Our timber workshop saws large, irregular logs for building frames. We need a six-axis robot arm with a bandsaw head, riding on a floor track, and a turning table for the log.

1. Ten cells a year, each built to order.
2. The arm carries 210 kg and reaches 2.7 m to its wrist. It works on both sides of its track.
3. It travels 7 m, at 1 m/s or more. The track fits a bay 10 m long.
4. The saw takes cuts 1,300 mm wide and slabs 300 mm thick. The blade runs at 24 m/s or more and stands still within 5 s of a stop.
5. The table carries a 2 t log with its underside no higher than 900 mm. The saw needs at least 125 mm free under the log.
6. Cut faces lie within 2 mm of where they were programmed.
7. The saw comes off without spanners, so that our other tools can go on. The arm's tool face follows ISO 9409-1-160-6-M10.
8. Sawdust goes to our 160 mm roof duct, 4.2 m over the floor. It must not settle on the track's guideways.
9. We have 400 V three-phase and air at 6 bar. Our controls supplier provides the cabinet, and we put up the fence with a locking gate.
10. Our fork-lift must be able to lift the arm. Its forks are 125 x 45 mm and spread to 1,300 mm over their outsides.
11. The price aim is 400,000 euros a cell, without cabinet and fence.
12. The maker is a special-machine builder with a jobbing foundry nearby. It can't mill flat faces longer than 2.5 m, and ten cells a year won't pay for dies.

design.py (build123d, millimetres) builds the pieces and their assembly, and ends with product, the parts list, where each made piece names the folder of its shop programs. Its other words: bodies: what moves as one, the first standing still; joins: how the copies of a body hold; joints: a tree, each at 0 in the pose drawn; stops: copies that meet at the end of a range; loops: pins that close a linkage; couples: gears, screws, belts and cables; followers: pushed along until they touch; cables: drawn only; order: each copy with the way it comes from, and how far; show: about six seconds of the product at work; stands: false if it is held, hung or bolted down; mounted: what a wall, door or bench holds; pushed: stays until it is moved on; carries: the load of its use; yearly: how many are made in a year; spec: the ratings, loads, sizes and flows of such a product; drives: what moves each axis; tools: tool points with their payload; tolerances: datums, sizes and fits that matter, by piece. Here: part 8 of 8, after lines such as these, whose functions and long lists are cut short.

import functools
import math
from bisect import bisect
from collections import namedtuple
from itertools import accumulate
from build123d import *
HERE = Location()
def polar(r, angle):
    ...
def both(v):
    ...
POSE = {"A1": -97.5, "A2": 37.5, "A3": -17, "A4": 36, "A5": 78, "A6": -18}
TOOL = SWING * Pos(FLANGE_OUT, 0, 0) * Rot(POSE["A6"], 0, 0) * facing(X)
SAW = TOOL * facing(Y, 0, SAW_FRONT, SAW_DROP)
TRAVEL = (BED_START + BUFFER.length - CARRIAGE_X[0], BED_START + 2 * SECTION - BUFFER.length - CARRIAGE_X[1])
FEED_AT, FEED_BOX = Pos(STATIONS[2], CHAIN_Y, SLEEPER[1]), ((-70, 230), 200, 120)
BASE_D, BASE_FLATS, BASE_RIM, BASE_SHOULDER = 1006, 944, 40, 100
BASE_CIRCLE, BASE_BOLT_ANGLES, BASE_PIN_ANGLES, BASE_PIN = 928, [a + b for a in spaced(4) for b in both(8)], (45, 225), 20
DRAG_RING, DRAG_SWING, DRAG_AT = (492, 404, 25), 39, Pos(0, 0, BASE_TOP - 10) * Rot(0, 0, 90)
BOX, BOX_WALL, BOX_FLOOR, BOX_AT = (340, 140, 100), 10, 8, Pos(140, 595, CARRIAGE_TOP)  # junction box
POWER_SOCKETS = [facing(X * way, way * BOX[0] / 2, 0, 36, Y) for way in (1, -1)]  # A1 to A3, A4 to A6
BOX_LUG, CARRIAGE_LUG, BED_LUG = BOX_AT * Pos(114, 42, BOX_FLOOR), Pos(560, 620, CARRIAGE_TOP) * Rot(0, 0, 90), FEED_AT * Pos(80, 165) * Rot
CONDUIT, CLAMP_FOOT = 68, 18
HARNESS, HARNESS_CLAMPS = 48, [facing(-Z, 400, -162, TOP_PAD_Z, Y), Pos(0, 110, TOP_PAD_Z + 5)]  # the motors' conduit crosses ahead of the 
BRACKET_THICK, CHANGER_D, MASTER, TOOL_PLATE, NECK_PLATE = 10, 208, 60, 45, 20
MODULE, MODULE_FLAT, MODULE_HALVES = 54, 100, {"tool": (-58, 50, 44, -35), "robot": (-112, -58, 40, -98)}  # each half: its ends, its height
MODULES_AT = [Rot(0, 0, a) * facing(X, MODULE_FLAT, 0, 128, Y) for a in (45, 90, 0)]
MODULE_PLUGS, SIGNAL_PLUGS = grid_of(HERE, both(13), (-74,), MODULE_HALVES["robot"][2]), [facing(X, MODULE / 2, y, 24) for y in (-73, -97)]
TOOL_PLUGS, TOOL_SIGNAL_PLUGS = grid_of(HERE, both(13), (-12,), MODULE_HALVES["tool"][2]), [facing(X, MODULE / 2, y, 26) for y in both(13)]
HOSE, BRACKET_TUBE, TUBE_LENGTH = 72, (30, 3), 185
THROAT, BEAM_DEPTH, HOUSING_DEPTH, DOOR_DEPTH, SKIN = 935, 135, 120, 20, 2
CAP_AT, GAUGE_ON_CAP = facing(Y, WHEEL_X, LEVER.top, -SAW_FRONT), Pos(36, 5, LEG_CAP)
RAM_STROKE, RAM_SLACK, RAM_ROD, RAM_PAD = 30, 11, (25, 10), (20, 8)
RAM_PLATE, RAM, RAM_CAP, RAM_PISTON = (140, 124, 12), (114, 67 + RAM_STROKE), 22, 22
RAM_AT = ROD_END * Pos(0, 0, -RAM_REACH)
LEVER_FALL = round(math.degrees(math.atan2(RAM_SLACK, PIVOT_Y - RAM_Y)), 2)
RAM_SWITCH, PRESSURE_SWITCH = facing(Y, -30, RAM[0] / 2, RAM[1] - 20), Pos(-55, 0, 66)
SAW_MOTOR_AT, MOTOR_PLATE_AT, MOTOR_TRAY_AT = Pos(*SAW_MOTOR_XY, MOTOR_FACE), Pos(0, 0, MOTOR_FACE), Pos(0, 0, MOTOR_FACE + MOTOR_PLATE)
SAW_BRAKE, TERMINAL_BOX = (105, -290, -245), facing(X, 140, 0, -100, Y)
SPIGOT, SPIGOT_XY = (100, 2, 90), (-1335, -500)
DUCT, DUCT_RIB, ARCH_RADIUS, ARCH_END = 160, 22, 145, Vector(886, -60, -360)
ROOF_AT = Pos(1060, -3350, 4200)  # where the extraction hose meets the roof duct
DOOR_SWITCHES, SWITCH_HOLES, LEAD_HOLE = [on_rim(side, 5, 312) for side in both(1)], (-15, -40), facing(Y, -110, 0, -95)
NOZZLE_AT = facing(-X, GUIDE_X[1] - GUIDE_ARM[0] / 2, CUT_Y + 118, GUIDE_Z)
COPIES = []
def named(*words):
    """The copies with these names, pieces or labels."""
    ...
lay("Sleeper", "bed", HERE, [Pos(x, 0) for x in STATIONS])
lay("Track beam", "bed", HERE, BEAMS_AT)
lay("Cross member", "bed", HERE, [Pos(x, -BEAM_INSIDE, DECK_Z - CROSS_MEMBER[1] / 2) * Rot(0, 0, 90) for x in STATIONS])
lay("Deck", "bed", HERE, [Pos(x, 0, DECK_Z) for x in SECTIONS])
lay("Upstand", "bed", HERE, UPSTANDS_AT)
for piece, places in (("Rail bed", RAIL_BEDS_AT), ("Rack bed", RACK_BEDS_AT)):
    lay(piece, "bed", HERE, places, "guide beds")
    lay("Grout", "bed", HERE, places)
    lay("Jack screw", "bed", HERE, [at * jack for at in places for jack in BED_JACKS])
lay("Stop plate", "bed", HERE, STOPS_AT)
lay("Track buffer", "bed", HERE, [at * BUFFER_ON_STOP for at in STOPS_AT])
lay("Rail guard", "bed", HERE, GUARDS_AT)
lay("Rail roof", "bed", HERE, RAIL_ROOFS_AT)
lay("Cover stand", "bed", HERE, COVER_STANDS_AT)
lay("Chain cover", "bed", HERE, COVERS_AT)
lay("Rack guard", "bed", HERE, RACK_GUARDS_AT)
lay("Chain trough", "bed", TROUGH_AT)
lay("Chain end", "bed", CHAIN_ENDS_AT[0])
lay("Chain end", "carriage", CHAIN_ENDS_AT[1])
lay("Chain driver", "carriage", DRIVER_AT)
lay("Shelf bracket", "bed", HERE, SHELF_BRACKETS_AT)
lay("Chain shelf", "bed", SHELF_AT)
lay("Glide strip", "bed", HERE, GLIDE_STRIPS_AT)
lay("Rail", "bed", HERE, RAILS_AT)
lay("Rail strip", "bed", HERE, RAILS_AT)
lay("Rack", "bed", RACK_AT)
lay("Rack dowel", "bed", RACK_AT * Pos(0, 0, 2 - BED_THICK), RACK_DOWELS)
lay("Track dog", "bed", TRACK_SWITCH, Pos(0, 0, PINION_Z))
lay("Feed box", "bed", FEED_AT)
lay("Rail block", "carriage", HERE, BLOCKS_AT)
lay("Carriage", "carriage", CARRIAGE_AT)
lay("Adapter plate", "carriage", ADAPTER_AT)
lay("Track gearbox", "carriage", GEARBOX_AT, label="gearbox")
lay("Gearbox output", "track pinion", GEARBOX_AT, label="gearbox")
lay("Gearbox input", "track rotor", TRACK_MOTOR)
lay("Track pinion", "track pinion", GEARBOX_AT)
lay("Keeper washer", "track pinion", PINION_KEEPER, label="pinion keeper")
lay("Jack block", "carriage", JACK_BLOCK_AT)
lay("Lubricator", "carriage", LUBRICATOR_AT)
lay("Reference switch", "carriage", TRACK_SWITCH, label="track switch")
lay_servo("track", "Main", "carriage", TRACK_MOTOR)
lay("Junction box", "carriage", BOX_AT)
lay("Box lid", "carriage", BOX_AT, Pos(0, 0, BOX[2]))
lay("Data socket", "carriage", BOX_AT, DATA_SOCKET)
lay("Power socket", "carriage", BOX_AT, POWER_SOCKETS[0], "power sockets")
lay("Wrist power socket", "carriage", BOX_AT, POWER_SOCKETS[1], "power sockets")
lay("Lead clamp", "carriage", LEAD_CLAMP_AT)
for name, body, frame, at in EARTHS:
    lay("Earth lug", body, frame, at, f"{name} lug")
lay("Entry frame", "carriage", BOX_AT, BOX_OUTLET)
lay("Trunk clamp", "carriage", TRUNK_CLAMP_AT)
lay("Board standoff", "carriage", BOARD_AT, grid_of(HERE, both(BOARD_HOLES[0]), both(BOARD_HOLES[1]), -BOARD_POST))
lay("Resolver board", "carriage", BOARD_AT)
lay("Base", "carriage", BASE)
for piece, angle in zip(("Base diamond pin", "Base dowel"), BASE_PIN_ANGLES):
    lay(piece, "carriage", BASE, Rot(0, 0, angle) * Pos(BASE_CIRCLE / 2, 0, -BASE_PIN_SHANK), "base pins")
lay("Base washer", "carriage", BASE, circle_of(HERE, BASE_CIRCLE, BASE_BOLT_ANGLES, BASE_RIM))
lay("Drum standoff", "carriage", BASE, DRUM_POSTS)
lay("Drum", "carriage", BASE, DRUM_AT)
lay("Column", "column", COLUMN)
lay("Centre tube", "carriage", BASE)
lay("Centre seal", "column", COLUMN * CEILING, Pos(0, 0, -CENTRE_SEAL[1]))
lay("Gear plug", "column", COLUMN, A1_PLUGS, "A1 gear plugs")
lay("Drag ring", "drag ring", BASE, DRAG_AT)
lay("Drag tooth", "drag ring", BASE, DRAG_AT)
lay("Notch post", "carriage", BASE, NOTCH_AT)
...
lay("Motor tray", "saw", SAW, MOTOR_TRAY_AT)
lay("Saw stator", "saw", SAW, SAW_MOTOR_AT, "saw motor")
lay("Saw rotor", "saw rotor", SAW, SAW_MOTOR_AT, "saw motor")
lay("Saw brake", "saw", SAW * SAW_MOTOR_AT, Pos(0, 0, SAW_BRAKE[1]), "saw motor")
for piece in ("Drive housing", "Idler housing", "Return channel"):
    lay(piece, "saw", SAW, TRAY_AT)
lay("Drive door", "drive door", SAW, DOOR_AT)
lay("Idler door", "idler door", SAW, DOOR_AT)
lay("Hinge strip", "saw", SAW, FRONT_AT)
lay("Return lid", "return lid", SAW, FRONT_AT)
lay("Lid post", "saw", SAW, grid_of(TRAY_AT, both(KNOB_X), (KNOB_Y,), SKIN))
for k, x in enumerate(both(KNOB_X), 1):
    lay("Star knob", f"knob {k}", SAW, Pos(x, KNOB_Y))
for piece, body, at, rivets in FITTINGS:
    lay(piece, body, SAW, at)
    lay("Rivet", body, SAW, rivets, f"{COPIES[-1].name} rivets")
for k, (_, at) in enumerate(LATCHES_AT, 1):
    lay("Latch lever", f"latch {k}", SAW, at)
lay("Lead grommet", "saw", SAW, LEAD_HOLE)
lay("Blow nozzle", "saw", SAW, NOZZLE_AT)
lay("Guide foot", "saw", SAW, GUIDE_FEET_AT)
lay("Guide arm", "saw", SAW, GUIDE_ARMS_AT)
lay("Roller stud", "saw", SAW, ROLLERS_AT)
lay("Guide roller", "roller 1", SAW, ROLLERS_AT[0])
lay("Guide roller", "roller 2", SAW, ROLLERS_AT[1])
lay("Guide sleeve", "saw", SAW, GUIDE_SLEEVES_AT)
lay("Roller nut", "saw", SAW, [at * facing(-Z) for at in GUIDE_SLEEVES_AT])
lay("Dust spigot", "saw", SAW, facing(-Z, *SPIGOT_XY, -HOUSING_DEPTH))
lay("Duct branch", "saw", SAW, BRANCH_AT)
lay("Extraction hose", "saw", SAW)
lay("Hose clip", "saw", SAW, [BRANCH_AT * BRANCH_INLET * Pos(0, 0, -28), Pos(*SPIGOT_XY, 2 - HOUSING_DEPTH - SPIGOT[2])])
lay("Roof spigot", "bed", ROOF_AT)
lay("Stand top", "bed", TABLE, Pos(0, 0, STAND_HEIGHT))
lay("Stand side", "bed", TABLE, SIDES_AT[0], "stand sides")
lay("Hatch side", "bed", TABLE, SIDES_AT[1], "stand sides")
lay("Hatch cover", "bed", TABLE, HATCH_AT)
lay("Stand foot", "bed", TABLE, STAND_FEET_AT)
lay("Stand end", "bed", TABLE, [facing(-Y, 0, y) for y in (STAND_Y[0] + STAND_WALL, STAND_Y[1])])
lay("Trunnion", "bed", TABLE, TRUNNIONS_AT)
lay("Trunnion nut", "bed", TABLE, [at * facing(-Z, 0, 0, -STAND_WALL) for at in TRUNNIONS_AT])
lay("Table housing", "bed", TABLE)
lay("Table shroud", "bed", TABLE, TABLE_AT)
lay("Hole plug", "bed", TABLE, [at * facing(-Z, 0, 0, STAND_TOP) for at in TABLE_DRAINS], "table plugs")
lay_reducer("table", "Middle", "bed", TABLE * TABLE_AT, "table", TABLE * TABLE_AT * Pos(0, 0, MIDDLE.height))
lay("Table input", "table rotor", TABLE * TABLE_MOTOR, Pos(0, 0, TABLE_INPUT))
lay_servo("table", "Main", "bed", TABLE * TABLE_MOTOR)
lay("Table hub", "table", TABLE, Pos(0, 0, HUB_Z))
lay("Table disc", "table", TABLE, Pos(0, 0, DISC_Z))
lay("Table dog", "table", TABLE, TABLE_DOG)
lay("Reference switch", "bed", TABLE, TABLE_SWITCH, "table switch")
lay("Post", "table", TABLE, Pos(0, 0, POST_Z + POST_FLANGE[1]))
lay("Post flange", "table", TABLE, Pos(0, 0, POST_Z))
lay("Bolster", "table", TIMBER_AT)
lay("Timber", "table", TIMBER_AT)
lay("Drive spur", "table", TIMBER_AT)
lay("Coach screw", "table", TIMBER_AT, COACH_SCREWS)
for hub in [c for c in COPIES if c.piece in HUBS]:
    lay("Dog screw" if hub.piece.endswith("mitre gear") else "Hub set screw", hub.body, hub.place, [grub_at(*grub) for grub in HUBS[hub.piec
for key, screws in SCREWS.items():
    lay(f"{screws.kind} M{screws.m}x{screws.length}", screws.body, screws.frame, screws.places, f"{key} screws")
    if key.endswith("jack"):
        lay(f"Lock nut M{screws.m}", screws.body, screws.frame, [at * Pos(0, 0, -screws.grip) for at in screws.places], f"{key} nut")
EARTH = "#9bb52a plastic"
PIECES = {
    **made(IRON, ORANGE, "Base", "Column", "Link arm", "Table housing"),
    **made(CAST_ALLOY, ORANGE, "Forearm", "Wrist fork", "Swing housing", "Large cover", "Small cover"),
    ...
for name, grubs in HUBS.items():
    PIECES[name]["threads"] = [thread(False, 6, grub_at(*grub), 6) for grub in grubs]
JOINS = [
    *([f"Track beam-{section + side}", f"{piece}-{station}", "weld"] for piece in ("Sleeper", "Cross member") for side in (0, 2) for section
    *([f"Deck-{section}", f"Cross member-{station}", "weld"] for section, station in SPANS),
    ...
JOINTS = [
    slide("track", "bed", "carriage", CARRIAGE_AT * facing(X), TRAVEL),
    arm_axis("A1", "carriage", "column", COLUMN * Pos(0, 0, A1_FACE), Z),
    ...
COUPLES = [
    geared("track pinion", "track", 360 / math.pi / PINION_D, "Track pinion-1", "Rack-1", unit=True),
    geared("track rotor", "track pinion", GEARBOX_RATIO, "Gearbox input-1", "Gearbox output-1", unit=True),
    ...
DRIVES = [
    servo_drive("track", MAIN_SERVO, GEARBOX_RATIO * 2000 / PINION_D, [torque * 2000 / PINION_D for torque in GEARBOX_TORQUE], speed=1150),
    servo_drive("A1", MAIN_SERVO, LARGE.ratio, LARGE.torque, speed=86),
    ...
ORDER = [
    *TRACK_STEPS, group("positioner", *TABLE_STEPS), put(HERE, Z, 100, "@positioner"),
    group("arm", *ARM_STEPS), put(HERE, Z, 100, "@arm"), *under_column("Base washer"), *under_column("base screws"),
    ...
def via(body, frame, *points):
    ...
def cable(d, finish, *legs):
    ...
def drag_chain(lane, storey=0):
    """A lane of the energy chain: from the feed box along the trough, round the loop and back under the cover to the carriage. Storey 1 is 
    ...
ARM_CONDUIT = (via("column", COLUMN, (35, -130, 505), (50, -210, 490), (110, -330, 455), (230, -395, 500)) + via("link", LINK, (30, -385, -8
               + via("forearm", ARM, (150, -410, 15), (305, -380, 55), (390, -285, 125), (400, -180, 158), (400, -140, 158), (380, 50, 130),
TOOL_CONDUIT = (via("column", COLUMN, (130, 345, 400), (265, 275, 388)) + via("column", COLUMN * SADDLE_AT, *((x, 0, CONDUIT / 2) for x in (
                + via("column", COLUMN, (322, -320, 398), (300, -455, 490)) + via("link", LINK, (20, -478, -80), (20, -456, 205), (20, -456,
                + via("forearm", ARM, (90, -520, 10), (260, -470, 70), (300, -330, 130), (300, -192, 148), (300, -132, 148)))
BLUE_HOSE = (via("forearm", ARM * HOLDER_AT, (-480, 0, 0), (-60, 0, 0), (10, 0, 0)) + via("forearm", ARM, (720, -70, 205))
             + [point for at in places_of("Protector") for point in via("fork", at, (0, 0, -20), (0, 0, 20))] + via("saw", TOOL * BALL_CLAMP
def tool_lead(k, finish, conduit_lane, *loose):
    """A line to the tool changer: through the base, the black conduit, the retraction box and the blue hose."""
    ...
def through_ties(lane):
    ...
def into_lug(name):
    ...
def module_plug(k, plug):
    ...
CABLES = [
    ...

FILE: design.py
    tool_lead(0, "#8d9094 rubber", (0, 8), via("saw", SAW, (150, 45, 105)), through_ties(0), via("saw", SAW, (530, 130, -85), (420, 175, -195), (260, 165, -211)), module_plug(2, MODULE_PLUGS[0])),
    tool_lead(1, "#3b5ea8 plastic", (0, -6), via("saw", SAW, (150, 58, 112)), through_ties(12), via("saw", SAW, (470, 130, -25), (340, 150, -55), (200, 158, -62)), module_plug(0, MODULE_PLUGS[0])),
    tool_lead(2, "#d8d8d2 rubber", (10, 0), via("saw", SAW, (60, 55, 55), (112, 26, 10), (45, 16, -30), (-80, 30, -45), (-115, 115, -70)), module_plug(1, SIGNAL_PLUGS[0])),
    cable(4, "#d8d8d2 rubber", module_plug(1, SIGNAL_PLUGS[1])[::-1], via("saw", TOOL * Rot(0, 0, 132), (135, 0, 31), (CHANGER_D / 2, 0, 31))),
    cable(4, "#e0cfc8 plastic", via("saw", TOOL * MODULES_AT[0], (-MODULE / 2, -75, 25), (-MODULE / 2 - 4, -75, 25)), via("saw", TOOL * Rot(0, 0, 22.5), (116, 0, 53), (CHANGER_D / 2, 0, 53))),

    cable(14, "#8d9094 rubber", module_plug(2, TOOL_PLUGS[0])[::-1], via("saw", SAW, (225, 85, -265), (150, 55, -335), (-100, 18, -300), (-400, 12, -260), (-580, 10, -370), (-720, -90, -462)), via("saw", SAW * SAW_MOTOR_AT * TERMINAL_BOX, (0, 0, 25), (0, 0, 0))),
    cable(8, "#3b5ea8 plastic", module_plug(0, TOOL_PLUGS[0])[::-1], via("saw", SAW, (215, 65, -70), (330, 14, -180), (400, 8, -200), (460, 7, -202), (900, 7, -202), (970, 9, -202)),
          via("lever", SAW * CAP_AT * GAUGE_ON_CAP, (-110, 0, 13), (-94, 0, 13))),
    cable(6, "#7fa3a8 plastic", module_plug(0, TOOL_PLUGS[1])[::-1], via("saw", SAW, (210, 110, -50), (380, 60, -160), (500, 16, -262), (515, -40, -285), (520, -150, -275), (500, -300, -270), (470, -385, -175)),
          via("saw", SAW * NOZZLE_AT, (0, 68, 6), (0, 55, 6))),
    cable(5, "#e0cfc8 plastic", module_plug(1, TOOL_SIGNAL_PLUGS[0])[::-1], via("saw", SAW, (-85, 85, -50), (-40, 60, -25), (200, 35, -60), (330, 12, -168), (400, 6, -188), (460, 5, -188), (850, 5, -188), (890, 6, -188), (950, 12, -188), (1080, 80, -200)),
          via("lever", SAW * CAP_AT * GAUGE_ON_CAP * PRESSURE_SWITCH, (-35, 0, -7), (-13, 0, -7))),
    cable(4, "#e0cfc8 plastic", via("lever", SAW * CAP_AT * GAUGE_ON_CAP * PRESSURE_SWITCH, (0, 13, -7), (0, 40, -7)), via("saw", SAW, (1165, 20, -310), (1100, -250, -290), (1085, -560, -295), (1095, -615, -255)),
          via("saw", SAW * RAM_AT * RAM_SWITCH, (0, 0, 14), (0, 0, 5))),
    *(cable(3.5, "black rubber", module_plug(1, TOOL_SIGNAL_PLUGS[1])[::-1], via("saw", SAW * LEAD_HOLE, (2 * side, 0, 20), (2 * side, 0, -8), (40 * side, 0, -25)),
            via("saw", SAW, (260 * side, -22, -100), (800 * side, -14, -100), (880 * side, -12, -100)), via("saw", SAW * at, (14, -60, -12), (14, -48, -12))) for side, at in zip(both(1), DOOR_SWITCHES)),
    cable(8, "#3b5ea8 plastic", via("lever", SAW * CAP_AT * GAUGE_ON_CAP, (-30, 46, 13), (-30, 60, 13)), via("saw", SAW, (1170, -20, -315), (1110, -250, -290), (1075, -560, -300), (1050, -650, -260)),
          via("saw", SAW * RAM_AT, (0, RAM[0] / 2 + 25, 10), (0, RAM[0] / 2, 10))),
    cable(6, EARTH, via("bed", FEED_AT, (80, FEED_BOX[1] / 2, 10), (80, FEED_BOX[1] / 2 + 6, 10)), into_lug("bed")),
    cable(6, EARTH, drag_chain(46), via("carriage", HERE, (-100, 951, 406), (300, 951, 399), (500, 850, 399)), via("carriage", CARRIAGE_LUG, (90, 0, 10)), into_lug("carriage")),
    *(cable(4, EARTH, via("carriage", BOX_AT * at, (42, 0, -BOX_WALL), (42, 0, -BOX_WALL - 3)), via("carriage", BOX_AT, *way), into_lug("box"))
      for at, way in zip(POWER_SOCKETS, ([], [(-125, 50, 44), (-90, 52, 48), (100, 52, 48), (135, 50, 44), (153, 45, 26)]))),
    cable(4, EARTH, via("saw", SAW * SAW_MOTOR_AT * TERMINAL_BOX, (30, 30, 0), (30, 34, 14)), via("saw", SAW, (-812, -92, -400), (-820, -88, -310), (-850, -85, -282)), into_lug("saw")),
    cable(HARNESS, "black rubber", ARM_CONDUIT),
    cable(CONDUIT - 1, "#232426 rubber", TOOL_CONDUIT),
    cable(HOSE, "#2b3152 plastic", BLUE_HOSE),
    cable(SPIGOT[0] + 4, "#c98a5a plastic", via("saw", SAW, (250, 0, -360), (180, 0, -360), (-300, -50, -345), (-700, -235, -350), (-990, -500, -385), (-1230, -570, -375), (*SPIGOT_XY, -240), (*SPIGOT_XY, -HOUSING_DEPTH - SPIGOT[2]))),
    cable(DUCT, "#c98a5a plastic", via("saw", SAW * Pos(ARCH_END), (0, 0), (0, -30)), via("bed", HERE, (480, -3050, 1090), (730, -2990, 1150), (860, -3040, 1345), (915, -3110, 1610), (990, -3205, 1906), (1035, -3290, 2330), (1050, -3325, 2800)),
          via("bed", ROOF_AT, (0, 0, -60), (0, 0, 0))),
]
# Seconds, track, A1 to A6, table: out of the undercut, across the top of the work, clear of it while the table turns, and into the undercut again.
CYCLE = [(0.8, 150, 1.1, -2.4, -3.1, -0.4, 3.8, 4.1, 0), (1.2, 800, 4.1, 8, -28, -36, 11.3, 14.6, 0), (1.6, -10, 4.1, 8, -28, -36, 11.3, 14.6, 0), (0.9, -10, -4, -3, -28, -36, 18.5, 40, 0),
         (1.5, 900, 18, -12, -20, -30, 0, 90, 360), (1.2, 800, 4.1, 8, -28, -36, 11.3, 14.6, 360), (1, 150, 1.1, -2.4, -3.1, -0.4, 3.8, 4.1, 360), (1, 0, 0, 0, 0, 0, 0, 0, 360)]
ARM_KG, SAW_KG, TRACK_KG, POSITIONER_KG = 1270, 125, 3900, 504

product = {
    "name": "Six-axis timber robot with bandsaw head, floor track and positioner",
    "yearly": 10,
    "pieces": PIECES,
    "bodies": {body: [c.name for c in COPIES if c.body == body] for body in dict.fromkeys(c.body for c in COPIES)},
    "joins": JOINS,
    "joints": JOINTS,
    "couples": COUPLES,
    "loops": [{"between": ["balancer rod", "link"], "at": [*EYE_AT.position], "axis": [*EYE_AT.y_axis.direction]}],
    "followers": [{"joint": "lever", "between": ["Tension lever-1", "Thrust pad-1"], "toward": -1}, {"joint": "drag stop", "between": named("Drag tooth", "A1 buffer"), "pushed": True}],
    "stops": [{"joint": "track", "at": at, "between": ["Carriage-1", buffer]} for at, buffer in zip(TRAVEL, named("Track buffer"))]
             + [{"joint": "drag stop", "at": at, "between": ["Drag tooth-1", "Base-1"]} for at in both(DRAG_SWING)]
             + [{"joint": "tension", "at": -RAM_SLACK, "between": ["Ram piston-1", "Ram body-1"]}, {"joint": "lever", "at": -LEVER_FALL, "between": ["Tension lever-1", "Lever buffer-1"]}],
    "drives": DRIVES,
    # With its changer the saw weighs 124 kg, has 104 kg m2 about A6 (105 rated), and its weight puts 760 N m on A4 or A5 at most (1225 rated).
    "tools": [{"on": "Tool flange-1", "at": [*TOOL.position], "payload_kg": 210}],
    # The base's two pins stand far apart, so their holes are placed within what the diamond head takes up.
    "tolerances": {piece: {"features": [{"at": [*polar(BASE_CIRCLE / 2, a), BASE_RIM / 2], "position": zone} for a in BASE_PIN_ANGLES]} for piece, zone in (("Adapter plate", 0.2), ("Base", 0.1))},
    "cables": CABLES,
    "order": ORDER,
    "show": [{"move": {**dict(zip(("track", *POSE, "table"), axes)), "blade": -1440 * k}, "seconds": seconds} for k, (seconds, *axes) in enumerate(CYCLE, 1)],
    "carries": [{"on": ["Table disc-1"], "newtons": 19620}],
    "mounted": named("Sleeper", "Stand foot", "Roof spigot"),
    "stands": False,
    "spec": {"grams": 1000 * (ARM_KG + SAW_KG + TRACK_KG + POSITIONER_KG)},
}
